**Kick-off: powered opener for high classroom windows**

Our customer is a school's maintenance team. Their classrooms have counterbalanced sliding sashes, many set too high to reach. They want a small motor unit for each window, worked from an app with three buttons (open, stop, close) over USB. They will fit and look after it themselves. Plan on ten a year. It has to be cheap.

**What it fits**
- Each sash carries a vertical module 1 rack, 8 x 8 mm, 20 degrees. Its back runs 11.5 mm off the face of the window frame. The rack must be able to pass the unit at both ends.
- The unit screws to that face. The fitter stands on a ladder with a straight screwdriver.
- Room: 150 mm out from the frame, 160 mm across it and 190 mm along the travel, without the mains and USB leads.
- Mass: 2 kg at most.

**What it does**
- A normal sash takes 20 N to start (2 kg at the rack). A few stiff ones take 60 N, all of them out of reach. One build must serve both.
- A 600 mm stroke takes 5 s at most, a few times a day.
- Where people can reach the sash, a trapped hand must feel no more than 25 N two seconds after the drive is told to stop.

**Surroundings and supply**
- Dry rooms up to 35 °C, IP20.
- 230 V mains through a standard figure-eight lead, 65 W rating.

**Our side**
We are a small metalworking and electronics workshop. There is no budget for dies or moulds, and nobody here is qualified to build mains circuits. One person assembles each unit at a bench.

**Design reasoning**

**What the sash asks of the shaft**

The rack is given, so a pinion meets it. The open questions are its size and what turns it. I have two force cases, 20 N and 60 N, and a limit that pulls the other way: 25 N on a hand after a stop.

A worm gearmotor would make 60 N easily, but it locks. A trapped hand couldn't push the sash back, and I'd need sensors to know where the sash is. A stepper straight on the pinion gives a force that I set by current, and it yields when pushed. It counts its own steps, so it needs no encoder as long as it loses none. I take the stepper at 1:1.

The pinion's size comes from the frame. The rack's back is 11.5 mm off the face and its pitch line is 7 mm further out. With 24 teeth the pitch radius is 12 mm, which puts the shaft 30.5 mm from the frame. A NEMA 23 motor is 28.2 mm from axis to side, so 2.3 mm remains for a 1.52 mm sheet and 0.8 mm of air. With 22 teeth only 1.3 mm would remain, and the sheet wouldn't fit. With 36 teeth the force would fall by a third.

The motor is 76 mm long and rated 1.9 N m with 2.8 A in both phases. At a driver peak of 3.5 A that becomes 1.9 x 3.5 / (2.8 x 1.41) = 1.7 N m, or 142 N at the rack in a stall. I count on half of it when running, 71 N. A NEMA 17 of 0.45 N m would give about 19 N on the same pinion, and under 40 N even on one of 12 teeth, too little for a stiff sash.

At the lowest setting, 1.2 A, the same sums give 49 N at a stall and 24 N running. If the driver cuts the current to 30% when the steps end, the motor's push falls to 15 N. A common driver that only halves it would leave 24 N, right at the limit.

For speed, one turn moves the sash 75 mm, so 600 mm in 5 s is 96 rpm. At that speed the phases see 80 Hz, and 3.4 mH takes about 6 V at 3.5 A. A 19 V supply leaves room for back-EMF. I cap the shaft at 300 rpm. There the inductance alone would take nearly all of the 19 V at 3.5 A, so I don't expect full torque at the cap.

**Holding the rack in mesh**

A pinion pushes its rack away: 142 N x tan 20° = 52 N at a full stall. The sash's own guides may be loose, so I put a block behind the rack. It is 11.1 mm of 6061 flat bar lying on the frame, which leaves 0.4 mm behind the rack. If the rack backs off by that much, the teeth still overlap by 1.6 mm.

The block is also the main mount. The motor's two frame-side M5 screws pass through its flange and the bracket, then enter the block by 9.5 mm. Two 4 mm pan head screws fix the block to the frame, 9.5 mm from the middle of the mesh. The drive force therefore goes to the frame by a short path and the sheet carries little of it.

The bracket is one bend of 1.52 mm DC01. A plate stands in front of the motor flange, and a leg runs back along the frame to one countersunk screw, 119 mm from the block's screws. At a stall the drive adds 142 x 9.5 / 119 = 11 N to that screw's share of the weight. A milled angle would do the same with far more cutting. The third flange screw has a lock nut. The fourth has one too, but it holds the mesh guard and I don't count on it for the motor. Three screws at 33 mm radius share 1.7 N m at 17 N each, on top of the 142 N drive force; both are small for M5.

The pinion is C45 with teeth 8 mm wide, flush with the shaft's end. Tooth bending is 142 / (8 x 1 x 0.34) = 52 MPa. The tooth load is 151 N along the line of action. It acts 23 mm beyond the front bearing's middle and bends the 8 mm shaft to 151 x 23 / 50 = 69 MPa, where 303 stainless yields at about 200 MPa. The motor's permitted side load isn't shown: its maker must confirm 151 N at 17 mm from the flange.

The mesh can draw in a finger where a sash is within reach, so a printed guard encloses the pinion. It leaves 1 mm before the rack's teeth and 2 mm beside the rack. It is 32 mm high and stands between the block's two screws, which are 40 mm apart, so a driver reaches them with the guard on.

**Four units, one stack**

Side by side, motor, supply and driver need 56 + 52 + 72 = 180 mm, and I have 150 mm out from the frame. So I stack them along the sash's travel: motor, mains adapter, driver, controller. Double-sided foam tape holds them. Clamps or a housing would mean more parts for units that weigh about 0.3 kg together above the motor. Over a classroom tape alone won't do: a strap anchored to the bracket must catch them, clear of the fins' air channels.

We can't build mains circuits, so the adapter is a bought, sealed class II unit, 19 V and 3.4 A, with the figure-eight inlet. Nothing else in the unit carries mains and the bracket needs no earth. At rated torque and 300 rpm the shaft would take 27 W, the windings 13 W and the driver chip 7 W, about 50 W together. The adapter's output cord leaves through an open notch in the bracket plate. The plate stops 0.4 mm below the heat sink's fin tips, so the air channels stay open at both ends.

We make the driver board ourselves, because I want the drop to 30% one second after the last step, whichever level the step line rests at. A TB6600HG sits under the board with its metal back on a finned 6063 sink. A six-lever switch sets step and current, so one build serves both kinds of sash. The controller is an ATmega328P board in the Uno pattern, with USB for commands and 5 V. Its USB socket has 21 mm before the passing rack, so the lead needs an angled plug. Its 5 V pins would lie open, so a printed cover stands on the board, with openings for the jumpers. Three pegs, filed to a press fit, hold it in the board's own holes.

At ten a year everything we make comes from stock or a file. The bracket is laser cut and bent, the guide is a sawn length, as is the sink if its profile can be bought, the pinion is turned and hobbed, and the two covers and the mesh guard are printed in nylon powder. The foam and thermal pads are cut from tape and sheet.

**Building, fitting and repair**

The motor goes into the bracket, then come the guide and the flange screws. The pinion slides on hub first, and its set screw tightens on the shaft's flat. The guard goes over it, and the fourth flange screw and its nut hold it. The adapter is taped on, with its cord dropping into the notch. The driver is built on its sink and taped on, then the controller with its cover on. Motor leads and supply share one pluggable terminal block. Three jumpers and a short link bring 5 V, step and direction to a second one. The spare cord is folded and taped beside the motor.

At the window, a straight driver reaches all three frame screws: two beyond the pinion and one behind the motor. For repair, the plugs pull out, and with the strap off and two screws undone the driver's cover slides off with the controller still on it. Changing the adapter or the whole driver means cutting tape.

**Check against the memo**

- Normal sash, 20 N: 24 N at the lowest setting. That leaves 4 N for friction in mesh and guide, so it is to be tested.
- Stiff sash, 60 N: 71 N at full current, to be tested.
- 600 mm in 5 s: 96 rpm fits the supply by calculation. That is the mean, so the ramps must be worked out once we know the sash's mass. To be tested under load.
- 25 N on a hand: missed. At the lowest setting the motor's push falls to 15 N one second after the last step, but friction in the sash can hold more on the hand: 49 - 20 = 29 N, as pushing back takes 15 + 20 = 35 N. So when told to stop, the controller is to step the sash back half a turn, 38 mm, in 0.5 s, and the push still drops after 0.5 + 1 = 1.5 s. The motor has only 4 N to spare on the way back. In 0.5 s that moves at most 4 x 0.5² / (2 x 0.038) = 13 kg so far, sash and counterweights together. I have to ask the school for their mass; if it is more, the step back must be shorter or slower. This stays missed until a test shows that the hand comes free. At full current 43 N remains, so that setting is only for windows out of reach. The drop starts only when the steps end. Until then, a blocked sash pushes with up to 49 N.
- Room: met, at about 125 mm out, 136 mm across and 167 mm along the travel, wires included.
- Mass: met by estimate, 1.67 kg.
- Rack free at both ends: met, as long as the USB plug is an angled one that fits in 21 mm.
- Straight screwdriver: met.
- Mains and 65 W: met, about 50 W drawn from the adapter.
- IP20: met. Motor, adapter and driver comply, and the 5 V controller has its cover. The widest opening there is the USB socket's mouth, under 9 mm, where a ball of 12.5 mm mustn't pass.
- 35 °C room: the driver chip may run 67 K above it at 3.5 A. That is an estimate, to be tested.
- App with three buttons over USB: not shown. The socket is there, but the app and the controller's software aren't in the model and must be ready before release.
- No dies or moulds: met, except for the sink. Its profile must be found in stock, milled from bar or changed to one that is sold.
- Cost: not costed. It must be added up and put to the school before we build.

Other weak spots are mine too. There is no limit switch, so lost steps mean a lost position. There is no stop button beyond the app and the mains plug. The jumpers can be pulled out by hand. All three are open: the controller needs a way to find the sash's end again, the school must say if it wants a stop button, and the jumpers need a clip.

**A trapped hand and loose units overhead**

Catching loose units is missed: the model that follows doesn't have the strap. The bracket's leg lies flat on the frame, so a strap can't loop round it, and only 0.8 mm is free between leg and motor. How the strap's ends are fixed to the bracket has to be worked out. No unit goes to the school before it has the strap and the step back has passed its test.

design.py (build123d, millimetres) builds the pieces and their assembly, and ends with product, the parts list, where each made piece names the folder of its shop programs. Its other words: bodies: what moves as one, the first standing still; joins: how the copies of a body hold; joints: a tree, each at 0 in the pose drawn; cables: drawn only; order: each copy with the way it comes from, and how far; show: about six seconds of the product at work; part_of: the larger machine; in_place: wound, tied or threaded where it sits; yearly: how many are made in a year; spec: the ratings, loads, sizes and flows of such a product; drives: what moves each axis; tools: tool points with their payload. Part 1 of 2:

FILE: design.py
"""Stepper window opener: a NEMA 23 motor on a bent bracket, with its mains adapter, microstep driver and controller taped on top. Its pinion drives a rack on the window's sash."""

import math

from build123d import *


UP, DOWN = (Align.CENTER, Align.CENTER, Align.MIN), (Align.CENTER, Align.CENTER, Align.MAX)
LEAD_IN = 0.5  # chamfer on spigots, seats and shaft ends
EDGE_BREAK = 0.3
GRIP = 0.03  # what a spring contact or a header's bar gives round its pin

# The motor is bought complete, with its rotor ground, its bore honed and its leads laced. Its own z runs along the shaft from the rear face; its own +y points at the sill.
FRAME = 56.4  # NEMA 23
MOTOR_L = 76
CORNER_AT, CORNER_R, TIP_R = 18.8, 5, 2  # corner reliefs for the flange screws
FLANGE_T, FLANGE_R = 5, 3.5
MOUNT_PITCH, MOUNT_D = 47.14, 5.1  # NEMA 23 hole square
PILOT_D, PILOT_H = 38.1, 1.6  # NEMA 23 pilot
REAR_L, FRONT_L = 13, 11
REAR_HOLE_D, FRONT_HOLE_D = 11, 9
TIE_X, TIE_Y, TIE_D, TIE_L, TIE_CLEAR = 15.8, 25.4, 3, 70, 3.4
TIE_LEAD = 4  # plain length before the rear cap's thread
TIE_SINK_D = 3.8
TIE_POCKET_W, TIE_POCKET_H = 6, 3.2  # open pockets for the tie screws' heads
TIES = [(x, y) for x in (-TIE_X, TIE_X) for y in (-TIE_Y, TIE_Y)]
MOUNTS = [(x * MOUNT_PITCH / 2, y * MOUNT_PITCH / 2) for x, y in ((1, -1), (1, 1), (-1, 1), (-1, -1))]  # the last, upper left, holds the mesh guard
NOTCH_W = 8  # lead exit in the rear cap
GROMMET_W, GROMMET_L, GROMMET_T, GROMMET_BORE, GROMMET_Z = 14, 11.5, 1.5, 4, 5.7

# Stator
STACK_L = MOTOR_L - REAR_L - FRONT_L
BORE, AIR_GAP = 35, 0.05
POLES, POLE_TEETH, ROTOR_TEETH = 8, 6, 50
YOKE_R, SHOE_R, POLE_W, SHOE_W = 25, 19.4, 6, 11.7  # the two radii go to the octagons' flats
TOOTH_GAP, TOOTH_DEPTH = 1.3, 0.8
FORMER_T, FORMER_PLAY, FORMER_H, FORMER_MOUTH = 0.8, 0.25, 5, 3.4
COIL_BUILD, WIRE_D = 3.5, 0.5

# Caps inside, bearings and rotor
SPIGOT_D, SPIGOT_H = BORE, 2  # the spigots keep the air gap even
REAR_FLOOR, WINDING_ROOM_R = 2.5, 3.5
BEARING_BORE, BEARING_D, BEARING_W, INNER_RING_D = 8, 22, 7, 12.5  # 608
BALLS, BALL_D, BALL_CIRCLE = 7, 4, 15
SEAT_D = BEARING_D + 0.01  # H7
SEAT_FLOOR, FRONT_WALL = 2.8, 2.5
SHIM_OD, SHIM_ID, SHIM_T = 21, 15, 0.5
RELIEF_D, RELIEF_H = 18, 0.5  # keeps the front shoulder off the inner ring
WAVE_OD, WAVE_ID, WAVE_T, WAVE_H = 21.6, 17.8, 0.3, 1.2  # 2.06 high when free
CORE_L, MAGNET_D, MAGNET_T = 10, 32, 2  # the rotor ends 1 short of each spigot
ROTOR_STACK_L, ROTOR_STACK_GAP = 2 * CORE_L + MAGNET_T, 2  # two stacks, each a magnet between two cores
CORE_BORE = 10
SHAFT_RECESS, SHAFT_OUT = 4, 21
SHAFT_L = MOTOR_L + SHAFT_OUT - SHAFT_RECESS
JOURNAL_D, BODY_D, OUTPUT_D = BEARING_BORE + 0.005, CORE_BORE + 0.02, BEARING_BORE - 0.01  # k5, a press fit in the cores' H6, h7
JOURNAL_L = 7.5
GROOVE_W, GROOVE_D = 0.8, 7.6  # grinding reliefs
FLAT_L, FLAT_DEPTH = 15, 0.5
CENTRE_D = 2.5  # 60 degree centres
REAR_BEARING_Z = SEAT_FLOOR + SHIM_T + WAVE_H
FRONT_BEARING_Z = MOTOR_L - FRONT_WALL - BEARING_W
BODY_L = FRONT_BEARING_Z - REAR_BEARING_Z - BEARING_W
SPACER_D, SPACER_BORE = 12.4, 10.1
SPACER_L = (BODY_L - 2 * ROTOR_STACK_L - ROTOR_STACK_GAP) / 2
ROTOR_Z = REAR_BEARING_Z + BEARING_W + SPACER_L

# Bracket
SHEET_T, BEND_R = 1.52, 1.3
PLATE_LEFT, LEG_X = -28.5, 29  # from the motor's axis; the leg's inner face
PLATE_H = 87  # ends under the heat sink's fins, so that their channels stay open
LEG_L, LEG_END_H, LEG_RISE = 104, 61, 17  # the top edge climbs toward the plate at this angle
LEG_TOP_L = LEG_L - (PLATE_H - LEG_END_H) / math.tan(math.radians(LEG_RISE))
LEG_HOLE_D, LEG_HOLE_IN = 5, 10  # for a countersunk screw of 3.5 into the window's frame
LEG_SINK_D = 7  # the countersink goes 1 deep into this sheet
PILOT_HOLE_D, BOLT_HOLE_D = PILOT_D + 0.3, 5.3
CORD_NOTCH_W = 12  # open at the top, so that the adapter drops in with its cord on
BRACKET_R = 1
BOLT_D, BOLT_L = 5, 16

# Pinion for a module 1 rack, 8 x 8, which is fixed to the sash and runs along z between pinion and guide. At work the unit hangs on the window's frame, clear of the sill
GEAR_MODULE, PINION_TEETH, PRESSURE_ANGLE, BACKLASH = 1, 24, 20, 0.1
PITCH_R = GEAR_MODULE * PINION_TEETH / 2
TOOTH_W, PINION_L, HUB_D, PINION_BORE = 8, 16, 20, 8  # the bore is reamed H7
PINION_Z = MOTOR_L + SHAFT_OUT  # the teeth end flush with the shaft, so that the rack passes behind an angled USB plug
SET_SCREW_D, SET_SCREW_L, SET_SCREW_Z = 4, 6, (TOOTH_W + PINION_L) / 2

# The guide stands 0.4 behind the rack's back and keeps it in mesh. It takes the motor's two wall-side screws, and passes the drive's force to the window's frame
GUIDE_T, GUIDE_W, GUIDE_L = 11.112, 31.75, 55  # flat bar
GUIDE_THREAD_L, GUIDE_DRILL_L = 11, 13.5
GUIDE_BOLT_X = MOUNT_PITCH / 2 - LEG_X - SHEET_T  # from the face that lies on the frame
WALL_HOLE_D, WALL_HOLE_Y, WALL_HOLE_PITCH = 4.5, 25, 40  # for pan head screws of 4; a straight driver passes pinion and rack

# The mesh guard encloses the pinion and stands between the guide's two wall screws
GUARD_R, GUARD_WALL, GUARD_L, GUARD_END = PITCH_R + 2.4, 1.6, 21.9, 18.9  # inside radius; it ends 0.5 before the guide
GUARD_RACK_X, GUARD_RACK_Z = 10, 9.5  # the rack passes beyond these
GUARD_ARM_T, GUARD_LIP = 2, 1.4  # the lip hooks over the plate's free edge, so that one screw is enough

# Double-sided foam tape
PAD_W, PAD_L, PAD_T = 25, 70, 1.5
PAD_PITCH = 26.5

# The adapter is bought as a sealed and approved unit. Its own origin is the middle of its underside.
CASE_W, CASE_L, CASE_H, CASE_R = 52, 86, 28, 4.5
SEAM_Z, BAND_H, BAND_T, CASE_EDGE, CASE_DRAFT = 12.7, 3.2, 0.3, 1, 2
SEAM_W = 0.3  # the groove between the two bands, half in each
CASE_WALL = 2.2
LIP_T, LIP_H = 1, 1.6  # the ultrasonic weld's step
INLET_X, INLET_Z, INLET_W, INLET_H, INLET_GAP, INLET_IN = 9, 14.4, 24, 18.4, 0.15, 0.7
INLET_Y = -CASE_L / 2 + INLET_IN
INLET_PITCH, INLET_PIN_D, INLET_LOBE_D, INLET_WAIST, INLET_DEPTH = 8.6, 2.36, 8.6, 3.7, 15.5  # IEC 60320 C8
INLET_PLATE_T = BAND_T + CASE_WALL - INLET_IN
INLET_COLLAR_W, INLET_COLLAR_H, INLET_COLLAR_T = 25, 21.4, 1.2  # closes the gap from inside
INLET_BODY_W, INLET_BODY_H, INLET_BODY_L, INLET_TAG_L = 20, 12.4, 17, 3
RIB_T = 2.8
CORD_X, CORD_D = -10, 2.2
NECK_W, BOOT_D, BOOT_TIP_D, BOOT_L = 6.6, 9.5, 6.5, 15  # cord relief
MODULE_W, MODULE_L, MODULE_Z, BOARD_T = 45, 71, 4.4, 1.6
POSTS, POST_D, PEG_D = [(-19.5, -32.5), (19.5, -17), (-19.5, 32.5), (19.5, 32.5)], 4, 2
FILM_T = 0.5
HEAT_PLATE_X, HEAT_PLATE_Y, HEAT_PLATE_T, HEAT_PLATE_L, TRANSFORMER_Y = 21.3, 8, 1.2, 40, 14

# Driver. Its own origin lies under the cover's middle, at the fins' tips.
SINK_W, SINK_L, SINK_LEFT = 57, 96, -27.5
FIN_H, BASE_T, FIN_T, EDGE_FIN_T, FIN_ROOT_R = 5, 3, 1, 1.5, 0.4
FINS, FIN_PITCH, FIRST_FIN = 7, 6.3, -19.9
WALL_T, WALL_H = 2, 28.6  # the sink's mounting flange
SLOT_W, SLOT_L, SLOT_Z = 5, 7.5, 16.5  # for M4 screws
BASE_TOP = FIN_H + BASE_T
WALL_X = SINK_LEFT + SINK_W - WALL_T
CHANNELS = [FIRST_FIN + (k + 0.5) * FIN_PITCH for k in range(FINS)]  # screws end between the fins
STUD_Y = 33.5
STUDS = [(x, y) for x in (CHANNELS[0], CHANNELS[-1]) for y in (-STUD_Y, STUD_Y)]  # the board's screws
STUD_D, STUD_L, STUD_CLEAR = 3, 10, 3.2
BOARD_SPACER_D, BOARD_SPACER_L = 6, 5
DRIVER_BOARD_W, DRIVER_BOARD_L = 51, 75
DRIVER_BOARD_Z = BASE_TOP + BOARD_SPACER_L
CHIP_AT, CHIP_W, CHIP_L, CHIP_T = (CHANNELS[4], 10.16), 15.7, 29.3, 4.5  # HZIP25 under the board, with its metal back on the sink
CHIP_NOTCH_W, CHIP_SCREW_PITCH, CHIP_HEAD_HOLE_D = 3.4, 25.6, 6.4  # the screws' heads stand in holes of the board
CHIP_SCREWS = [(CHIP_AT[0], CHIP_AT[1] + side * CHIP_SCREW_PITCH / 2) for side in (-1, 1)]
CHIP_LEADS, CHIP_PITCH, CHIP_ROWS, CHIP_HOLE = 25, 1, (3, 7), 0.9  # odd and even leads are bent up so far from the body
CHIP_LEAD_W, CHIP_LEAD_Z = 0.5, 1.8
THERMAL_W, THERMAL_L, THERMAL_T, THERMAL_SET = 17, 22, 0.5, 0.4  # the chip's screws squeeze the pad to the last size
SINK_SCREW_L = 8  # for chip and cover
BIG_CAP, SMALL_CAP = (10, 20, 5), (6.3, 11, 2.5)  # diameter, length, lead pitch
BIG_CAP_AT, SMALL_CAP_AT = (-6, 31.5), (21.5, 27)
COVER_W, COVER_L, COVER_H, COVER_WALL, COVER_R = 55, 80, 20, 1.6, 1
EAR_W, EAR_L, EAR_T, EAR_HOLE_D = 8, 7.6, 5, 3.4  # on the cover's far end, screwed down from above
COVER_SCREWS = [(x, (COVER_L + SINK_L) / 4) for x in (CHANNELS[0], CHANNELS[-1])]
HOOK_W, HOOK_L, HOOK_T, HOOK_PLAY = 4, 7, 2, 0.3  # slides under the board's near corner
WINDOW_X, WINDOW_Z, WINDOW_W, WINDOW_H = -2, 11.4, 19.5, 10.6
VENTS, VENT_Z, VENT_W, VENT_H = (-18.3, 12, 18.1), 9.4, 3.6, 10
GATE_L, GATE_Z, GATE_H = 64, 10.4, 12  # opening for the terminals
TERMINAL_PITCH, TERMINALS, PLUG_POLES, TERMINAL_X = 5.08, 12, 6, -23
HEADER_FRONT, HEADER_BACK, HEADER_H, HEADER_WALL = 10, 2, 8.2, 1.1
TERMINAL_PIN, TERMINAL_HOLE = 1, 1.4
PLUG_D, PLUG_H, NOSE_L = 8.8, 14.2, 7.6
PLUG_X = -HEADER_FRONT - 0.2  # the plug's shoulder, from the header's pins
WIRE_Z, ENTRY_W, ENTRY_H, ENTRY_L = 4.1, 3.6, 6, 3
CAGE_L, CLAMP_D, CLAMP_L = 4.4, 2.5, 6
CAGE_X = PLUG_X - PLUG_D + ENTRY_L + CAGE_L / 2
PITCH = 2.54
SWITCH_X, SWITCH_Y, SWITCH_W, SWITCH_D, SWITCH_H = -1.7, -36.3, 16.8, 9.8, 9.4
SWITCH_ROWS, SWITCH_HOLE = (1.1, 8.72), 0.8
LEVERS_DOWN = (False, True, True, True, True, True)  # half steps, least current

# Controller, in the Uno R3 pattern. Its own x runs from the USB end, its own y from the power row.
UNO_OUTLINE = [(0, 0), (66.04, 0), (66.04, 2.54), (68.58, 5.08), (68.58, 37.85), (66.04, 40.39), (66.04, 51.82), (64.52, 53.34), (0, 53.34)]
UNO_HOLES, UNO_HOLE_D = [(13.97, 2.54), (15.24, 50.8), (66.04, 7.62), (66.04, 35.56)], 3.2
POWER_ROW, ANALOG_ROW, HIGH_ROW, LOW_ROW = (27.94, 2.54, 8), (50.8, 2.54, 6), (18.8, 50.8, 10), (45.72, 50.8, 8)  # first pin, count
SOCKET_H, SOCKET_DEPTH, PIN_W, PIN_HOLE = 8.5, 6.5, 0.64, 1
TAIL = BOARD_T + 0.4  # tails are clipped so that they end in the foam
ISP_AT, ISP_BAR_H, ISP_PIN_H = (64.9, 27.94), 2.5, 8.5
USB_AT, USB_W, USB_H, USB_L, USB_FRONT = (8.7, 38.1), 12, 10.9, 16.4, 15  # USB type B
USB_PINS, USB_LEGS = [(x, y) for x in (0, -2) for y in (-1.25, 1.25)], [(-4.71, -6.02), (-4.71, 6.02)]
JACK_AT, JACK_W, JACK_H, JACK_L, JACK_FRONT, JACK_AXIS = (11.8, 7.62), 9, 11, 14.5, 13.7, 6.5
JACK_MOUTH, JACK_DEPTH = 6.4, 9.5  # for a 5.5 x 2.1 plug
JACK_PINS = [(0, 0), (-6, 0), (-3, -4.7)]
LID_L, LID_WALL, LID_H = 70.2, 1.5, 13  # the controller's cover

# Wiring
JUMPER_D, JUMPER_END_W, JUMPER_END_L, JUMPER_PIN_L = 1.4, 2.5, 14, 6
BARREL_W, BARREL_L, BARREL_END, CRIMP_END = 1.7, 3.5, 5, 10  # the crimp contact in its housing
LEAD_D, LEAD_TWIST = 1.7, 50  # the motor leads make one turn in this length
HANK_AT, HANK_LEAN = (-68, 8, 53.5), 17
HANK_TAPE_W, HANK_TAPE_D, HANK_TAPE_L, TAPE_T = 16.5, 10, 16, 0.4
LEAD_TAPE_D, LEAD_TAPE_L = 6, 8
SLEEVE_D, SLEEVE_L = 5, 14

# Where the units stand
AXIS_Z = FRAME / 2
PLATE_GAP = 0.5  # adapter and heat sink end just before the bracket's plate
ADAPTER_X, DRIVER_X, CONTROLLER_AT = 0.8, -3, (-30, 61)
ADAPTER_Z = FRAME + PAD_T
DRIVER_Z = ADAPTER_Z + CASE_H + PAD_T
CONTROLLER_Z = DRIVER_Z + BASE_TOP + COVER_H + PAD_T
MOTOR_PAD_X, PAD_Y = 2.3, 26
MOTOR = Location((0, 0, AXIS_Z), (-90, 0, 0))
BRACKET = Location((0, MOTOR_L + SHEET_T, 0), (90, 0, 0))
PINION = MOTOR * Location((0, 0, PINION_Z), (0, 180, 0))
GUIDE = Location((LEG_X + SHEET_T, MOTOR_L + SHEET_T, AXIS_Z))
ADAPTER = Location((ADAPTER_X, MOTOR_L - PLATE_GAP - CASE_L / 2, ADAPTER_Z))
MODULE = ADAPTER * Pos(Z=MODULE_Z + BOARD_T)
DRIVER = Location((DRIVER_X, MOTOR_L - PLATE_GAP - SINK_L / 2, DRIVER_Z))
DRIVER_TOP = DRIVER * Pos(Z=DRIVER_BOARD_Z + BOARD_T)
CHIP = DRIVER * Pos(*CHIP_AT, BASE_TOP + THERMAL_SET)
HEADER = DRIVER_TOP * Pos(X=TERMINAL_X)
CONTROLLER = Location((*CONTROLLER_AT, CONTROLLER_Z), (0, 0, -90))
CONTROLLER_TOP = CONTROLLER * Pos(Z=BOARD_T)
HANK = Location(HANK_AT, (0, HANK_LEAN, 0))


def row(count, pitch):
    """Places of a row of pins about its middle."""
    return [(k - (count - 1) / 2) * pitch for k in range(count)]


def socket_pins(strip):
    x, y, count = strip
    return [(x + k * PITCH, y) for k in range(count)]


def shifted(origin, places):
    return [(origin[0] + x, origin[1] + y) for x, y in places]


SWITCH_PINS = [(x, y) for x in row(len(LEVERS_DOWN), PITCH) for y in SWITCH_ROWS]
ISP_PINS = [(x, y) for x in row(2, PITCH) for y in row(3, PITCH)]
CHIP_PINS = [(-CHIP_W / 2 - CHIP_ROWS[k % 2], -y) for k, y in enumerate(row(CHIP_LEADS, CHIP_PITCH))]  # from pin 1 on


# ---------------------------------------------------------------- motor

def motor_outline():
    with BuildSketch() as outline:
        Rectangle(FRAME, FRAME)
        with GridLocations(FRAME, FRAME, 2, 2):
            RectangleRounded(FRAME - 2 * CORNER_AT, FRAME - 2 * CORNER_AT, CORNER_R, mode=Mode.SUBTRACT)
        fillet([v for v in outline.vertices() if max(abs(v.X), abs(v.Y)) > FRAME / 2 - 0.01], TIP_R)
    return outline.sketch


def octagon(flat_r, corner_r=0):
    with BuildSketch() as shape:
        RegularPolygon(flat_r, POLES, major_radius=False, rotation=180 / POLES)
        if corner_r:
            fillet(shape.vertices(), corner_r)
    return shape.sketch


def winding_slots(inset):
    """The eight slots between the poles, drawn in from the iron by inset."""
    with BuildSketch() as slots:
        add(octagon(YOKE_R - inset, WINDING_ROOM_R + FORMER_PLAY - inset))
        add(octagon(SHOE_R + inset), mode=Mode.SUBTRACT)
        with PolarLocations(YOKE_R, POLES):
            Rectangle(YOKE_R, POLE_W + 2 * inset, mode=Mode.SUBTRACT)
    return slots.sketch


def round_edges(part, diameter, z):
    return [e for e in part.edges().filter_by(GeomType.CIRCLE) if abs(2 * e.radius - diameter) < 0.001 and (e.arc_center - Vector(0, 0, z)).length < 0.001]


def make_rear_cap():
    top = REAR_L + SPIGOT_H
    with BuildPart() as cap:
        extrude(motor_outline(), REAR_L)
        chamfer(cap.edges().group_by(Axis.Z)[0], EDGE_BREAK)
        with BuildSketch(Plane.XY.offset(REAR_FLOOR)):  # room for the end turns, and the lead exit
            add(octagon(YOKE_R, WINDING_ROOM_R))
            with Locations((-FRAME / 2, 0)):
                Rectangle(NOTCH_W, NOTCH_W)
        extrude(amount=REAR_L, mode=Mode.SUBTRACT)
        Cylinder(SPIGOT_D / 2, top, align=UP)
        with Locations((0, 0, top)):
            CounterBoreHole(REAR_HOLE_D / 2, SEAT_D / 2, top - SEAT_FLOOR)
        chamfer(cap.edges().group_by(Axis.Z)[-1], LEAD_IN)
        chamfer(round_edges(cap, REAR_HOLE_D, 0), EDGE_BREAK)
        with Locations(*[(x, y, REAR_L) for x, y in TIES]):
            CounterBoreHole(TIE_D / 2, TIE_CLEAR / 2, TIE_LEAD)
        with Locations(*[Location((x, y, 0), (180, 0, 0)) for x, y in TIES]):
            CounterSinkHole(TIE_D / 2, TIE_SINK_D / 2, counter_sink_angle=90)
    return cap.part


def make_front_cap():
    """The flange face is z = 0."""
    low = -FRONT_L - SPIGOT_H
    with BuildPart() as cap:
        with BuildSketch():
            RectangleRounded(FRAME, FRAME, FLANGE_R)
        extrude(amount=-FLANGE_T)
        chamfer(cap.edges().group_by(Axis.Z)[-1], LEAD_IN)  # clears the bracket's bend
        with BuildSketch(Plane.XY.offset(-FLANGE_T)):
            add(motor_outline())
            add(octagon(YOKE_R, WINDING_ROOM_R), mode=Mode.SUBTRACT)
        extrude(amount=FLANGE_T - FRONT_L)
        Cylinder(SPIGOT_D / 2, -low, align=DOWN)
        Cylinder(PILOT_D / 2, PILOT_H, align=UP)
        chamfer(cap.edges().group_by(Axis.Z)[-1], LEAD_IN)
        with Locations(Location((0, 0, low), (180, 0, 0))):
            CounterBoreHole(FRONT_HOLE_D / 2, SEAT_D / 2, -low - FRONT_WALL)
        with Locations((0, 0, -FRONT_WALL)):
            Cylinder(RELIEF_D / 2, RELIEF_H, align=UP, mode=Mode.SUBTRACT)
        chamfer(cap.edges().group_by(Axis.Z)[0], LEAD_IN)
        with Locations(*MOUNTS):
            Hole(MOUNT_D / 2)
        with Locations(*TIES):
            Hole(TIE_CLEAR / 2)
        with BuildSketch():
            with GridLocations(2 * TIE_X, FRAME, 2, 2):
                SlotCenterToCenter(FRAME - 2 * TIE_Y, TIE_POCKET_W, rotation=90)
        extrude(amount=-TIE_POCKET_H, mode=Mode.SUBTRACT)
    return cap.part


def make_stator_stack():
    """104 bonded laminations of 0.5, drawn as one"""
    tooth = 360 / ROTOR_TEETH
    with BuildPart() as stack:
        with BuildSketch():
            add(motor_outline())
            add(octagon(YOKE_R), mode=Mode.SUBTRACT)
            with PolarLocations(YOKE_R, POLES):
                Rectangle(2 * (YOKE_R - SHOE_R), POLE_W, align=(Align.MAX, Align.CENTER))
            with PolarLocations(SHOE_R, POLES):
                Rectangle(4, SHOE_W, align=(Align.MAX, Align.CENTER))
            Circle(BORE / 2, mode=Mode.SUBTRACT)
            with Locations(*[Rot(Z=k * 360 / POLES + a) * Pos(X=BORE / 2) for k in range(POLES) for a in row(POLE_TEETH - 1, tooth)]):
                Rectangle(2 * TOOTH_DEPTH, TOOTH_GAP, mode=Mode.SUBTRACT)
            with Locations(*TIES):
                Circle(TIE_CLEAR / 2, mode=Mode.SUBTRACT)
        extrude(amount=STACK_L)
    return stack.part


def make_coil_former():
    """One of two halves. The stack's end face is z = 0; the slot liners point to -z."""
    inset = FORMER_PLAY + FORMER_T
    with BuildPart() as former:
        extrude(winding_slots(FORMER_PLAY), STACK_L / 2 - FORMER_PLAY, dir=(0, 0, -1))
        with BuildSketch():
            add(octagon(YOKE_R - FORMER_PLAY, WINDING_ROOM_R))
            add(octagon(SHOE_R + FORMER_PLAY), mode=Mode.SUBTRACT)
        extrude(amount=FORMER_H)
        with BuildSketch(Plane.XY.offset(FORMER_T)):  # trough for the end turns
            add(octagon(YOKE_R - inset, WINDING_ROOM_R - FORMER_T))
            add(octagon(SHOE_R + inset), mode=Mode.SUBTRACT)
        extrude(amount=FORMER_H, mode=Mode.SUBTRACT)
        extrude(winding_slots(inset), STACK_L, both=True, mode=Mode.SUBTRACT)
        with PolarLocations(SHOE_R + 1, POLES, start_angle=180 / POLES):  # mouths for the winding needle
            Box(4, FORMER_MOUTH, 2 * STACK_L, mode=Mode.SUBTRACT)
    return former.part


def make_coil():
    """22 turns round one pole; the radius runs along z."""
    wide, long = POLE_W + 2 * (FORMER_PLAY + FORMER_T), STACK_L + 2 * FORMER_T
    with BuildPart() as coil:
        with BuildSketch():
            RectangleRounded(long + 2 * COIL_BUILD, wide + 2 * COIL_BUILD, COIL_BUILD)
            Rectangle(long, wide, mode=Mode.SUBTRACT)
        extrude(amount=(YOKE_R - SHOE_R) / 2 - FORMER_PLAY - FORMER_T, both=True)
    return coil.part


def make_shaft():
    shoulder = JOURNAL_L + BODY_L
    with BuildPart() as shaft:
        Cylinder(OUTPUT_D / 2, SHAFT_L, align=UP)
        Cylinder(JOURNAL_D / 2, shoulder + JOURNAL_L, align=UP)
        with Locations((0, 0, JOURNAL_L)):
            Cylinder(BODY_D / 2, BODY_L, align=UP)
        ends = shaft.edges().group_by(Axis.Z)
        chamfer(ends[0] + ends[-1], LEAD_IN)
        chamfer(round_edges(shaft, BODY_D, JOURNAL_L) + round_edges(shaft, BODY_D, shoulder), EDGE_BREAK)
        with BuildSketch(Plane.XZ):
            with Locations((GROOVE_D / 2, JOURNAL_L - GROOVE_W), (GROOVE_D / 2, shoulder)):
                Rectangle(1, GROOVE_W, align=Align.MIN)
        revolve(axis=Axis.Z, mode=Mode.SUBTRACT)
        with Locations(Location(), Location((0, 0, SHAFT_L), (180, 0, 0))):
            Cone(CENTRE_D / 2, 0, CENTRE_D / 2 / math.tan(math.radians(30)), align=UP, mode=Mode.SUBTRACT)
        with Locations((0, FLAT_DEPTH - OUTPUT_D / 2, SHAFT_L)):
            Box(OUTPUT_D, OUTPUT_D, FLAT_L, align=(Align.CENTER, Align.MAX, Align.MAX), mode=Mode.SUBTRACT)
    return shaft.part


def make_rotor_core():
    """20 bonded laminations of 0.5, drawn as one"""
    with BuildPart() as core:
        with BuildSketch():
            Circle(BORE / 2 - AIR_GAP)
            Circle(CORE_BORE / 2, mode=Mode.SUBTRACT)
            with PolarLocations(BORE / 2 - AIR_GAP, ROTOR_TEETH):
                Rectangle(2 * TOOTH_DEPTH, TOOTH_GAP, mode=Mode.SUBTRACT)
        extrude(amount=CORE_L)
    return core.part


def ring(outer, bore, length, edge=0):
    with BuildPart() as part:
        Cylinder(outer / 2, length, align=UP)
        Hole(bore / 2)
        if edge:
            chamfer(part.edges().filter_by(GeomType.CIRCLE), edge)
    return part.part


def make_rotor_magnet():
    return ring(MAGNET_D, SPACER_BORE, MAGNET_T)


def make_rotor_spacer():
    return ring(SPACER_D, SPACER_BORE, SPACER_L)


def make_bearing_inner_ring():
    with BuildPart() as inner:
        add(ring(INNER_RING_D, BEARING_BORE, BEARING_W, 0.2))
        with Locations((0, 0, BEARING_W / 2)):
            Torus(BALL_CIRCLE / 2, BALL_D / 2 + 0.02, mode=Mode.SUBTRACT)
    return inner.part


def make_bearing_outer_ring():
    """With both shields; the balls stand still with this ring"""
    with BuildPart() as outer:
        add(ring(BEARING_D, RELIEF_D, BEARING_W, 0.2))
        with Locations((0, 0, 0.4), (0, 0, BEARING_W - 0.7)):
            add(ring(RELIEF_D + 1, INNER_RING_D + 0.3, 0.3))
        with Locations((0, 0, BEARING_W / 2)):
            with PolarLocations(BALL_CIRCLE / 2, BALLS):
                Sphere(BALL_D / 2)
    return outer.part


def make_bearing_shim():
    return ring(SHIM_OD, SHIM_ID, SHIM_T)


def make_wave_washer():
    wave = (WAVE_H - WAVE_T) / 2
    turns = [math.radians(10 * k) for k in range(36)]
    rims = [Edge.make_spline([(d / 2 * math.cos(a), d / 2 * math.sin(a), wave + wave * math.cos(3 * a)) for a in turns], periodic=True) for d in (WAVE_ID, WAVE_OD)]
    with BuildPart() as washer:
        extrude(Face.make_surface_from_curves(*rims), amount=WAVE_T, dir=(0, 0, 1))
    return washer.part


def make_lead_grommet():
    """In the rear cap's coordinates; it slides down into the notch."""
    with BuildPart() as grommet:
        with BuildSketch(Plane.YZ.offset(-FRAME / 2)):
            with Locations((0, REAR_L - GROMMET_L / 2)):
                RectangleRounded(GROMMET_W, GROMMET_L, 5)
        extrude(amount=-GROMMET_T)
        fillet(grommet.edges().group_by(Axis.X)[0], GROMMET_T / 2)
        with Locations((-YOKE_R, 0, REAR_FLOOR)):
            Box(FRAME / 2 - YOKE_R, NOTCH_W, REAR_L - REAR_FLOOR, align=(Align.MAX, Align.CENTER, Align.MIN))
            Box(0.8, NOTCH_W + 4, 5, align=(Align.MIN, Align.CENTER, Align.MIN))  # inner lip
        with Locations(Location((-YOKE_R, 0, GROMMET_Z), (0, 90, 0))):
            Hole(GROMMET_BORE / 2)
    return grommet.part


# ---------------------------------------------------------------- fasteners

def shank(d, length):
    with BuildPart() as part:
        Cylinder(d / 2, length, align=DOWN)
        chamfer(part.edges().group_by(Axis.Z)[0], 0.12 * d)
    return part.part


def socket_screw(d, length, head_d, key):
    with BuildPart() as screw:
        Cylinder(head_d / 2, d, align=UP)
        chamfer(screw.edges().group_by(Axis.Z)[-1], 0.08 * d)
        add(shank(d, length))
        with BuildSketch(Plane.XY.offset(d)):
            RegularPolygon(key / 2, 6, major_radius=False)
        extrude(amount=-0.55 * d, mode=Mode.SUBTRACT)
    return screw.part


def make_tie_screw():
    return socket_screw(TIE_D, TIE_L, 5.5, 2.5)


def make_flange_screw():
    return socket_screw(BOLT_D, BOLT_L, 8.5, 4)


def make_flange_nut():
    with BuildPart() as nut:
        Cylinder(4.65, 4.7, align=UP)
        chamfer(nut.edges().filter_by(GeomType.CIRCLE), 0.6)
        with BuildSketch():
            RegularPolygon(4, 6, major_radius=False)
        extrude(amount=4.7, mode=Mode.INTERSECT)
        with Locations((0, 0, 4.7)):  # collar round the nylon ring
            Cone(3.75, 3.2, 1.5, align=UP)
        Hole(BOLT_D / 2)
    return nut.part


def pan_screw(length):
    with BuildPart() as screw:
        Cylinder(2.8, 2.4, align=UP)
        fillet(screw.edges().group_by(Axis.Z)[-1], 1.2)
        add(shank(STUD_D, length))
        with Locations((0, 0, 2.4), Location((0, 0, 2.4), (0, 0, 90))):
            Box(3, 0.7, 1.4, align=DOWN, mode=Mode.SUBTRACT)
    return screw.part


def make_board_screw():
    return pan_screw(STUD_L)


def make_chip_screw():
    return pan_screw(SINK_SCREW_L)


def make_cover_screw():
    return pan_screw(SINK_SCREW_L)


def make_set_screw():
    with BuildPart() as screw:
        add(shank(SET_SCREW_D, SET_SCREW_L))
        with BuildSketch():
            RegularPolygon(1, 6, major_radius=False)
        extrude(amount=-2.3, mode=Mode.SUBTRACT)
    return screw.part


def make_board_spacer():
    return ring(BOARD_SPACER_D, STUD_CLEAR, BOARD_SPACER_L, 0.2)


# ---------------------------------------------------------------- bracket, output and tape

def cord_notch():
    with BuildSketch() as notch:
        with Locations((ADAPTER_X + CORD_X, PLATE_H)):
            SlotCenterToCenter(2 * (PLATE_H - ADAPTER_Z - SEAM_Z), CORD_NOTCH_W, rotation=90)
    return notch.sketch


def make_bracket():
    """The plate's outer face is z = 0, the sill is y = 0, and the leg folds up."""
    outside, bend_end = LEG_X + SHEET_T, SHEET_T + BEND_R
    with BuildPart() as bracket:
        with BuildSketch(Plane.XZ) as profile:
            Polygon((PLATE_LEFT, 0), (outside, 0), (outside, LEG_L), (LEG_X, LEG_L), (LEG_X, SHEET_T), (PLATE_LEFT, SHEET_T), align=None)
            fillet(profile.vertices().sort_by_distance((outside, 0, 0))[0], bend_end)
            fillet(profile.vertices().sort_by_distance((LEG_X, SHEET_T, 0))[0], BEND_R)
        extrude(amount=-PLATE_H)
        with BuildSketch(Plane.YZ):
            Polygon((PLATE_H, LEG_TOP_L), (PLATE_H, LEG_L), (LEG_END_H, LEG_L), align=None)
        extrude(amount=outside, mode=Mode.SUBTRACT)
        fillet(bracket.edges().filter_by(Axis.X).group_by(Axis.Z)[-1] + bracket.edges().filter_by(Axis.Z).group_by(Axis.X)[0], BRACKET_R)
        with BuildSketch():
            with Locations((0, AXIS_Z)):
                Circle(PILOT_HOLE_D / 2)
                with Locations(*MOUNTS):
                    Circle(BOLT_HOLE_D / 2)
            add(cord_notch())
        extrude(amount=SHEET_T, mode=Mode.SUBTRACT)
        fillet([e for e in bracket.edges().filter_by(Axis.Z).group_by(Axis.Y)[-1] if abs(e.center().X - ADAPTER_X - CORD_X) < CORD_NOTCH_W], BRACKET_R)
        with Locations(Location((LEG_X, AXIS_Z, LEG_L - LEG_HOLE_IN), (0, -90, 0))):
            CounterSinkHole(LEG_HOLE_D / 2, LEG_SINK_D / 2, counter_sink_angle=90)
    return bracket.part


def tooth_gap():
    """The involute gap between two teeth, about +x."""
    base_r, root_r, past_r = PITCH_R * math.cos(math.radians(PRESSURE_ANGLE)), PITCH_R - 1.25 * GEAR_MODULE, PITCH_R + 1.2 * GEAR_MODULE
    involute = lambda r: math.sqrt(max((r / base_r) ** 2 - 1, 0)) - math.acos(min(base_r / r, 1))
    half_gap = lambda r: (math.pi * GEAR_MODULE / 2 + BACKLASH) / 2 / PITCH_R + involute(r) - involute(PITCH_R)
    point = lambda r, side: (r * math.cos(half_gap(r)), side * r * math.sin(half_gap(r)))
    with BuildSketch() as gap:
        with BuildLine():
            for side in (-1, 1):
                Spline(*[point(base_r + (past_r - base_r) * k / 5, side) for k in range(6)])
            Polyline(point(base_r, -1), point(root_r, -1), point(root_r, 1), point(base_r, 1))
            Line(point(past_r, -1), point(past_r, 1))
        make_face()
    return gap.sketch


def make_pinion():
    """The teeth stand on z = 0, the hub points at the motor, and the set screw comes from -y."""
    gap = tooth_gap()
    with BuildPart() as pinion:
        Cylinder(PITCH_R + GEAR_MODULE, TOOTH_W, align=UP)
        Cylinder(HUB_D / 2, PINION_L, align=UP)
        Hole(PINION_BORE / 2)
        chamfer(round_edges(pinion, PINION_BORE, 0) + pinion.edges().group_by(Axis.Z)[-1], LEAD_IN)
        with BuildSketch():
            with PolarLocations(0, PINION_TEETH, start_angle=180 / PINION_TEETH):
                add(gap)
        extrude(amount=TOOTH_W, mode=Mode.SUBTRACT)
        with Locations(Location((0, 0, SET_SCREW_Z), (90, 0, 0))):
            Cylinder(SET_SCREW_D / 2, HUB_D, align=UP, mode=Mode.SUBTRACT)
    return pinion.part


def make_rack_guide():
    """It lies on the window's frame with x = 0, and on the bracket's plate with y = 0."""
    core_r = (BOLT_D - 0.8) / 2
    with BuildPart() as guide:
        Box(GUIDE_T, GUIDE_W, GUIDE_L, align=(Align.MAX, Align.MIN, Align.CENTER))
        with Locations(*[Location((GUIDE_BOLT_X, 0, z), (-90, 0, 0)) for z in row(2, MOUNT_PITCH)]):
            Cylinder(BOLT_D / 2, GUIDE_THREAD_L, align=UP, mode=Mode.SUBTRACT)
            Cylinder(core_r, GUIDE_DRILL_L, align=UP, mode=Mode.SUBTRACT)
            with Locations((0, 0, GUIDE_DRILL_L)):
                Cone(core_r, 0, core_r / math.tan(math.radians(59)), align=UP, mode=Mode.SUBTRACT)
        with Locations(*[Location((0, WALL_HOLE_Y, z), (0, 90, 0)) for z in row(2, WALL_HOLE_PITCH)]):
            Hole(WALL_HOLE_D / 2)
    return guide.part


def make_mesh_guard():
    """It lies on the bracket's plate with z = 0, in the motor's directions, and is open toward the rack."""
    left = PLATE_LEFT - 0.1 - GUARD_WALL
    with BuildPart() as guard:
        with BuildSketch():
            Circle(GUARD_R + GUARD_WALL)
            Rectangle(GUARD_END, 2 * (GUARD_R + GUARD_WALL), align=(Align.MIN, Align.CENTER))
        extrude(amount=GUARD_L)
        with Locations((left, -FRAME / 2, 0)):
            Box(-left, FRAME / 2, GUARD_ARM_T, align=(Align.MIN, Align.MIN, Align.MIN))
            Box(GUARD_WALL, FRAME / 2, GUARD_LIP, align=(Align.MIN, Align.MIN, Align.MAX))
        with BuildSketch():
            Circle(GUARD_R)
            Rectangle(2 * GUARD_END, 2 * GUARD_R, align=(Align.MIN, Align.CENTER))
        extrude(amount=GUARD_L - GUARD_WALL, mode=Mode.SUBTRACT)
        Cylinder(PILOT_HOLE_D / 2, 0.5, align=UP, mode=Mode.SUBTRACT)  # clears the motor's pilot
        with Locations((GUARD_RACK_X, 0, GUARD_RACK_Z)):
            Box(2 * GUARD_END, 4 * GUARD_R, GUARD_L, align=(Align.MIN, Align.CENTER, Align.MIN), mode=Mode.SUBTRACT)
        with Locations(MOUNTS[3]):
            Hole(BOLT_HOLE_D / 2)
    return guard.part


def make_foam_pad():
    with BuildPart() as pad:
        Box(PAD_W, PAD_L, PAD_T, align=UP)
    return pad.part


# ---------------------------------------------------------------- adapter

def case_outline(inset):
    with BuildSketch(Plane.XY.offset(SEAM_Z)) as outline:
        RectangleRounded(CASE_W - 2 * inset, CASE_L - 2 * inset, CASE_R - inset)
    return outline.sketch


def half_case(way):
    """What both shells have, from the seam down (way -1) or up (way 1)."""
    high = CASE_H - SEAM_Z if way > 0 else SEAM_Z
    floor = SEAM_Z + way * (high - CASE_WALL)
    rib_end = INLET_Z + way * INLET_BODY_H / 2
    with BuildPart() as band:
        extrude(Pos(Z=way * SEAM_W / 2) * case_outline(0), BAND_H - SEAM_W / 2, dir=(0, 0, way))
        chamfer(band.edges().group_by(Axis.Z)[-1 if way > 0 else 0], BAND_T - 0.05)
    with BuildPart() as shell:
        loft([case_outline(BAND_T), Pos(Z=way * high) * case_outline(BAND_T + high * math.tan(math.radians(CASE_DRAFT)))])
        fillet(shell.edges().group_by(Axis.Z)[-1 if way > 0 else 0], CASE_EDGE)
        add(band.part)
        extrude(case_outline(BAND_T + CASE_WALL), high - CASE_WALL, dir=(0, 0, way), mode=Mode.SUBTRACT)
        with Locations((INLET_X, INLET_Y + INLET_PLATE_T + INLET_COLLAR_T + RIB_T / 2, (floor + rib_end) / 2)):  # takes the mains plug's push
            Box(INLET_BODY_W, RIB_T, abs(floor - rib_end))
    return shell.part


def case_openings():
    with BuildPart() as openings:
        with Locations((INLET_X, INLET_Y, INLET_Z)):
            Box(INLET_W + 2 * INLET_GAP, 2 * (INLET_PLATE_T + INLET_COLLAR_T), INLET_H + 2 * INLET_GAP)
        with Locations((CORD_X, CASE_L / 2, SEAM_Z)):
            Box(NECK_W, 4 * CASE_WALL, NECK_W)
    return openings.part


def make_lower_shell():
    with BuildPart() as shell:
        add(half_case(-1))
        extrude(case_outline(BAND_T + CASE_WALL - LIP_T), LIP_H)
        extrude(case_outline(BAND_T + CASE_WALL), LIP_H, mode=Mode.SUBTRACT)
        with Locations(*[(x, y, CASE_WALL) for x, y in POSTS]):
            Cylinder(POST_D / 2, MODULE_Z - CASE_WALL, align=UP)
            Cylinder(PEG_D / 2, MODULE_Z - CASE_WALL + BOARD_T - 0.2, align=UP)
        add(case_openings(), mode=Mode.SUBTRACT)
    return shell.part


def make_upper_shell():
    with BuildPart() as shell:
        add(half_case(1))
        extrude(case_outline(BAND_T + CASE_WALL - LIP_T), LIP_H, mode=Mode.SUBTRACT)
        with Locations(*[(x, y, CASE_H - CASE_WALL) for x, y in POSTS]):  # they hold the board down on its pegs
            Cylinder(POST_D / 2, CASE_H - CASE_WALL - MODULE_Z - BOARD_T, align=DOWN)
        add(case_openings(), mode=Mode.SUBTRACT)
    return shell.part


def make_insulator():
    with BuildPart() as film:
        with BuildSketch():
            RectangleRounded(MODULE_W + 1, MODULE_L + 1, 1)
            with Locations(*POSTS):
                Circle(POST_D / 2 + 0.2, mode=Mode.SUBTRACT)
        extrude(amount=FILM_T)
    return film.part


def make_inlet_pins():
    """The inlet's face is z = 0, and its body lies toward +z."""
    with BuildPart() as pins:
        with Locations(*[(x, 0, 1.5) for x in row(2, INLET_PITCH)]):
            Cylinder(INLET_PIN_D / 2, INLET_BODY_L + INLET_TAG_L - 1.5, align=UP)
        fillet(pins.edges().group_by(Axis.Z)[0], 0.8)
        with Locations(*[(x, 0, INLET_BODY_L + INLET_TAG_L - 1) for x in row(2, INLET_PITCH)]):  # stiff tags, soldered straight into the board
            Box(1.6, INLET_Z - MODULE_Z - BOARD_T, 0.8, align=(Align.CENTER, Align.MIN, Align.CENTER))
    return pins.part


def make_inlet_body():
    with BuildPart() as inlet:
        Box(INLET_W, INLET_H, INLET_PLATE_T, align=UP)
        chamfer(inlet.edges().group_by(Axis.Z)[0], EDGE_BREAK)
        with Locations((0, 0, INLET_PLATE_T)):
            Box(INLET_COLLAR_W, INLET_COLLAR_H, INLET_COLLAR_T, align=UP)
        Box(INLET_BODY_W, INLET_BODY_H, INLET_BODY_L, align=UP)
        with BuildSketch():
            with GridLocations(INLET_PITCH, 0, 2, 1):
                Circle(INLET_LOBE_D / 2)
            Rectangle(INLET_PITCH, INLET_WAIST)
        extrude(amount=INLET_DEPTH, mode=Mode.SUBTRACT)
        with GridLocations(INLET_PITCH, 0, 2, 1):
            Hole(INLET_PIN_D / 2)
    return inlet.part


def make_cord_relief():
    """The case's outer face is z = 0, and the boot points to +z."""
    neck = BAND_T + CASE_WALL + 0.2
    with BuildPart() as relief:
        Cone(BOOT_D / 2, BOOT_TIP_D / 2, BOOT_L, align=UP)
        with BuildSketch(Plane.XZ):
            with Locations(*[(3.7 - 0.25 * k, 4 + 2.6 * k) for k in range(4)]):
                Rectangle(2, 1.1, align=Align.MIN)
        revolve(axis=Axis.Z, mode=Mode.SUBTRACT)
        Box(NECK_W, NECK_W, neck, align=DOWN)
        with Locations((0, 0, -neck)):
            Box(NECK_W + 3, NECK_W + 3, 1.4, align=DOWN)
        with BuildSketch():
            SlotOverall(2 * CORD_D, CORD_D)
        extrude(amount=BOOT_L, both=True, mode=Mode.SUBTRACT)
    return relief.part


# The adapter's flyback circuit. The top of its board is z = 0; none of it is visible from outside

def make_module_board():
    with BuildPart() as board:
        Box(MODULE_W, MODULE_L, BOARD_T, align=DOWN)
        with Locations(*POSTS):
            Hole(PEG_D / 2)
    return board.part


def make_transformer_winding():
    with BuildPart() as winding:
        with BuildSketch(Plane.XY.offset(3)):
            with Locations((0, TRANSFORMER_Y)):
                RectangleRounded(17, 20, 6)
                Circle(4.5, mode=Mode.SUBTRACT)
        extrude(amount=11)
    return winding.part


def make_transformer_core():
    with BuildPart() as core:
        with Locations((0, TRANSFORMER_Y)):
            Box(24, 14, 17, align=UP)
            with Locations((0, 0, 3)):
                Box(18, 14, 11, align=UP, mode=Mode.SUBTRACT)
            Cylinder(4.5, 17, align=UP)
    return core.part


def make_module_capacitors():
    with BuildPart() as cans:
        with Locations(Location((0, -4.5, 7), (0, 90, 0))):  # 100 uF 400 V, lying
            Cylinder(7, 30)
        with Locations((1, 30), (10.5, 30)):  # 680 uF 25 V
            Cylinder(4, 15, align=UP)
        fillet(cans.edges().filter_by(GeomType.CIRCLE), 0.6)
    return cans.part


def make_module_choke():
    with BuildPart() as choke:
        with Locations(Location((-13, -17.5, 7), (90, 0, 0))):
            Torus(4.5, 2.5)
    return choke.part


def make_module_filter():
    """Fuse and mains filter capacitor."""
    with BuildPart() as filter_parts:
        with Locations((-9, -31)):
            Box(8.5, 4, 8, align=UP)
        with Locations((-12, -25)):
            Box(17, 6, 12, align=UP)
    return filter_parts.part


def make_module_semiconductors():
    """Bridge, switching transistor, output rectifier and feedback optocoupler."""
    with BuildPart() as chips:
        with Locations((-3, -16)):
            Box(4, 7, 10, align=UP)
        with Locations((2.8 - HEAT_PLATE_X, 10), (HEAT_PLATE_X - 2.8, 20)):
            Box(4.4, 10, 15, align=UP)
        with Locations((-16, 23)):
            Box(4.6, 6.5, 3.5, align=UP)
    return chips.part


def make_module_heat_plates():
    with BuildPart() as plates:
        with Locations((-HEAT_PLATE_X, HEAT_PLATE_Y), (HEAT_PLATE_X, HEAT_PLATE_Y)):
            Box(HEAT_PLATE_T, HEAT_PLATE_L, 18, align=UP)
        with Locations((4.4 - HEAT_PLATE_X, HEAT_PLATE_Y, 18), (HEAT_PLATE_X - 4.4, HEAT_PLATE_Y, 18)):
            Box(10, HEAT_PLATE_L, HEAT_PLATE_T, align=UP)
    return plates.part


# ---------------------------------------------------------------- driver

def sink_profile():
    with BuildSketch() as profile:
        with Locations((SINK_LEFT, 0)):
            Rectangle(EDGE_FIN_T, BASE_TOP, align=Align.MIN)
        with Locations((SINK_LEFT, FIN_H)):
            Rectangle(SINK_W, BASE_T, align=Align.MIN)
        with Locations((WALL_X, 0)):
            Rectangle(WALL_T, WALL_H, align=Align.MIN)
        with Locations(*[(FIRST_FIN + k * FIN_PITCH, 0) for k in range(FINS)]):
            Rectangle(FIN_T, FIN_H, align=(Align.CENTER, Align.MIN))
        fillet([v for v in profile.vertices() if abs(v.Y - FIN_H) < 0.01], FIN_ROOT_R)
    return profile.sketch


def make_heat_sink():
    with BuildPart() as sink:
        extrude(Plane.XZ * sink_profile(), SINK_L / 2, both=True)
        with BuildSketch(Plane.YZ.offset(WALL_X)):
            with Locations((-SINK_L / 2, SLOT_Z), (SINK_L / 2, SLOT_Z)):
                SlotOverall(2 * SLOT_L, SLOT_W)
        extrude(amount=WALL_T, mode=Mode.SUBTRACT)
        with Locations(*STUDS, *CHIP_SCREWS, *COVER_SCREWS):
            Hole(STUD_D / 2)
    return sink.part


def make_thermal_pad():
    with BuildPart() as pad:
        Box(THERMAL_W, THERMAL_L, THERMAL_T, align=UP)
    return pad.part


def make_driver_chip():
    """Its metal back is z = 0."""
    with BuildPart() as chip:
        Box(CHIP_W, CHIP_L, CHIP_T, align=UP)
        with BuildSketch():
            with GridLocations(0, CHIP_L, 1, 2):
                SlotCenterToCenter(CHIP_L - CHIP_SCREW_PITCH, CHIP_NOTCH_W, rotation=90)
        extrude(amount=CHIP_T, mode=Mode.SUBTRACT)
    return chip.part


def make_chip_leads():
    rise = BOARD_SPACER_L + BOARD_T + 1 - THERMAL_SET - CHIP_LEAD_Z
    with BuildPart() as leads:
        for x, y in CHIP_PINS:
            with Locations((x, y, CHIP_LEAD_Z)):
                Box(CHIP_LEAD_W, CHIP_LEAD_W, rise, align=UP)
                Box(-CHIP_W / 2 - x, CHIP_LEAD_W, CHIP_LEAD_W, align=(Align.MIN, Align.CENTER, Align.MIN))
    return leads.part


def driver_board_outline():
    with BuildSketch() as outline:
        RectangleRounded(DRIVER_BOARD_W, DRIVER_BOARD_L, 1)
        with Locations(*STUDS):
            Circle(STUD_CLEAR / 2, mode=Mode.SUBTRACT)
        with Locations(*CHIP_SCREWS):
            Circle(CHIP_HEAD_HOLE_D / 2, mode=Mode.SUBTRACT)
    return outline.sketch


def make_driver_board():
    with BuildPart() as board:
        extrude(driver_board_outline(), BOARD_T)
        with Locations(*[(TERMINAL_X, y) for y in row(TERMINALS, TERMINAL_PITCH)]):
            Hole(TERMINAL_HOLE / 2)
        with Locations(*shifted((SWITCH_X, SWITCH_Y), SWITCH_PINS), *shifted(SMALL_CAP_AT, [(x, 0) for x in row(2, SMALL_CAP[2])])):
            Hole(SWITCH_HOLE / 2)
        with Locations(*shifted(BIG_CAP_AT, [(0, y) for y in row(2, BIG_CAP[2])])):
            Hole(PIN_HOLE / 2)
        with Locations(*shifted(CHIP_AT, CHIP_PINS)):
            Hole(CHIP_HOLE / 2)
    return board.part


def lying_capacitor(d, length, pitch):
    """Its leads go down at x = 0, and its can lies toward +x."""
    with BuildPart() as capacitor:
        with Locations(Location((1.5, 0, d / 2), (0, 90, 0))):
            Cylinder(d / 2, length, align=UP)
        fillet(capacitor.edges().filter_by(GeomType.CIRCLE), 0.6)
        with Locations(*[(0, y, d / 2) for y in row(2, pitch)]):
            Cylinder(0.3, d / 2 + BOARD_T + 1, align=DOWN)
            with Locations((0.7, 0, 0)):
                Box(2, 0.7, 0.7)
    return capacitor.part


def make_bulk_capacitor():
    return lying_capacitor(*BIG_CAP)


def make_logic_capacitor():
    return lying_capacitor(*SMALL_CAP)

def make_driver_cover():
    """Open below and toward the sink's flange, so that it slides off the terminal header with the controller still taped on it."""
    with BuildPart() as cover:
        Box(COVER_W, COVER_L, COVER_H, align=UP)
        fillet(cover.edges() - cover.edges().group_by(Axis.Z)[0] - cover.edges().group_by(Axis.X)[-1], COVER_R)
        with Locations((COVER_WALL, 0)):
            Box(COVER_W, COVER_L - 2 * COVER_WALL, COVER_H - COVER_WALL, align=UP, mode=Mode.SUBTRACT)
        with BuildSketch(Plane.XZ):
            with Locations((WINDOW_X, WINDOW_Z)):
                Rectangle(WINDOW_W, WINDOW_H)
        extrude(amount=COVER_L, mode=Mode.SUBTRACT)
        with Locations(*[(x, 0, VENT_Z) for x in VENTS]):  # the far end has the same slots
            Box(VENT_W, COVER_L, VENT_H, mode=Mode.SUBTRACT)
        with Locations((-COVER_W / 2, 0, GATE_Z)):
            Box(4 * COVER_WALL, GATE_L, GATE_H, mode=Mode.SUBTRACT)
        with BuildSketch() as ears:
            with Locations(*[(x, COVER_L / 2) for x, _ in COVER_SCREWS]):
                Rectangle(EAR_W, EAR_L, align=(Align.CENTER, Align.MIN))
            fillet(ears.vertices().group_by(Axis.Y)[-1], COVER_R)
            with Locations(*COVER_SCREWS):
                Circle(EAR_HOLE_D / 2, mode=Mode.SUBTRACT)
        extrude(amount=EAR_T)
        with BuildSketch(Plane.XZ.offset(COVER_L / 2 - COVER_WALL)) as hook:
            with Locations((COVER_WALL - COVER_W / 2, BOARD_SPACER_L - HOOK_PLAY)):
                Rectangle(HOOK_W, HOOK_T, align=(Align.MIN, Align.MAX))
            chamfer(hook.vertices().group_by(Axis.X)[-1].sort_by(Axis.Y)[-1], LEAD_IN)
        extrude(amount=-HOOK_L)
    return cover.part


def make_header_pins():
    """The row of tails is x = 0 and the board's top is z = 0; the mouth faces -x."""
    with BuildPart() as pins:
        with Locations(*[(0, y, WIRE_Z) for y in row(TERMINALS, TERMINAL_PITCH)]):
            Cylinder(TERMINAL_PIN / 2, WIRE_Z + BOARD_T + 1.5, align=DOWN)
            with Locations((TERMINAL_PIN / 2 + 0.1, 0, 0)):
                Box(HEADER_FRONT - 1, TERMINAL_PIN + 0.1, TERMINAL_PIN, align=(Align.MAX, Align.CENTER, Align.CENTER))
    return pins.part


def make_terminal_header():
    with BuildPart() as header:
        with Locations((-HEADER_FRONT, 0)):
            Box(HEADER_FRONT + HEADER_BACK, TERMINALS * TERMINAL_PITCH, HEADER_H, align=(Align.MIN, Align.CENTER, Align.MIN))
            with Locations((0, 0, HEADER_WALL)):
                Box(NOSE_L, TERMINALS * TERMINAL_PITCH, HEADER_H - 2 * HEADER_WALL, align=(Align.MIN, Align.CENTER, Align.MIN), mode=Mode.SUBTRACT)
        add(make_header_pins(), mode=Mode.SUBTRACT)
    return header.part


def make_plug_cages():
    """Six wire cages, in the header's coordinates."""
    with BuildPart() as cages:
        with Locations(*[(CAGE_X, y, WIRE_Z) for y in row(PLUG_POLES, TERMINAL_PITCH)]):
            Box(CAGE_L, ENTRY_W, ENTRY_H)
            with Locations((0, 0, -PIN_W / 2)):
                Box(CAGE_L, CLAMP_D + 0.2, 1.6, align=UP, mode=Mode.SUBTRACT)
                Cylinder(CLAMP_D / 2, ENTRY_H, align=UP, mode=Mode.SUBTRACT)
    return cages.part


def make_terminal_screw():
    with BuildPart() as screw:
        Cylinder(1.8, 2, align=UP)
        add(shank(CLAMP_D, CLAMP_L))
        with Locations((0, 0, 2)):
            Box(3.6, 0.6, 0.8, align=DOWN, mode=Mode.SUBTRACT)
    return screw.part


def make_terminal_plug():
    long, poles = PLUG_POLES * TERMINAL_PITCH - 0.1, row(PLUG_POLES, TERMINAL_PITCH)
    face = PLUG_X - PLUG_D
    with BuildPart() as plug:
        with Locations((PLUG_X, 0, 0)):
            Box(PLUG_D, long, PLUG_H, align=(Align.MAX, Align.CENTER, Align.MIN))
            chamfer(plug.edges().filter_by(Axis.Y).group_by(Axis.X)[0], 0.6)
            with Locations((0, 0, HEADER_WALL + 0.1)):
                Box(NOSE_L, long, HEADER_H - 2 * HEADER_WALL - 0.2, align=(Align.MIN, Align.CENTER, Align.MIN))
        chamfer(plug.edges().filter_by(Axis.Y).group_by(Axis.X)[-1], LEAD_IN)
        with Locations(*[(PLUG_X, y, HEADER_H + 0.1) for y in row(2, 3 * TERMINAL_PITCH)]):  # latch tongues
            Box(4.5, 2 * TERMINAL_PITCH, 0.9, align=(Align.MIN, Align.CENTER, Align.MIN))
        with Locations(*[(face, y, WIRE_Z) for y in poles]):
            Box(ENTRY_L + CAGE_L, ENTRY_W, ENTRY_H, align=(Align.MIN, Align.CENTER, Align.CENTER), mode=Mode.SUBTRACT)
            with Locations((ENTRY_L + CAGE_L / 2, 0, 0)):
                Cylinder(1.9, PLUG_H, align=UP, mode=Mode.SUBTRACT)
            with Locations((1.7, 0, PLUG_H - WIRE_Z)):  # test holes
                Box(1.2, 2, 3, align=DOWN, mode=Mode.SUBTRACT)
        with Locations(*[(face, y, 0) for y in row(2, long)]):  # seam of the wire side's cover, at each end
            Box(1.2, 0.4, PLUG_H - 4, align=(Align.MIN, Align.CENTER, Align.MIN), mode=Mode.SUBTRACT)
        with Locations(*[(PLUG_X + 1, y, WIRE_Z) for y in poles]):  # the contacts grip the header's pins
            Box(NOSE_L, TERMINAL_PIN + 0.1 - GRIP, TERMINAL_PIN - GRIP, align=(Align.MIN, Align.CENTER, Align.CENTER), mode=Mode.SUBTRACT)
    return plug.part


def make_piano_switch():
    """Its face is y = 0."""
    with BuildPart() as switch:
        Box(SWITCH_W, SWITCH_D, SWITCH_H, align=(Align.CENTER, Align.MIN, Align.MIN))
        with Locations(*[(x, 0, SWITCH_H) for x in row(len(LEVERS_DOWN), PITCH)]):
            Box(1.7, 2, 4.8, align=(Align.CENTER, Align.MIN, Align.MAX), mode=Mode.SUBTRACT)
    return switch.part


def make_switch_levers():
    root, thick = SWITCH_H - 1.6, 1.4
    with BuildPart() as levers:
        for x, down in zip(row(len(LEVERS_DOWN), PITCH), LEVERS_DOWN):
            tip = root - 2 if down else root + 0.9
            with BuildSketch(Plane.YZ.offset(x)):
                Polygon((2, root - thick), (2, root), (-1.5, tip), (-1.5, tip - thick), align=None)
            extrude(amount=thick / 2, both=True)
    return levers.part


def tails(places, d, length):
    with BuildPart() as pins:
        with Locations(*places):
            Cylinder(d / 2, length, align=DOWN)
    return pins.part


def make_switch_pins():
    return tails(SWITCH_PINS, 0.6, BOARD_T + 1.5)


# ---------------------------------------------------------------- controller

def controller_outline():
    with BuildSketch() as outline:
        Polygon(*UNO_OUTLINE, align=None)
        fillet(outline.vertices(), 0.6)
        with Locations(*UNO_HOLES):
            Circle(UNO_HOLE_D / 2, mode=Mode.SUBTRACT)
    return outline.sketch
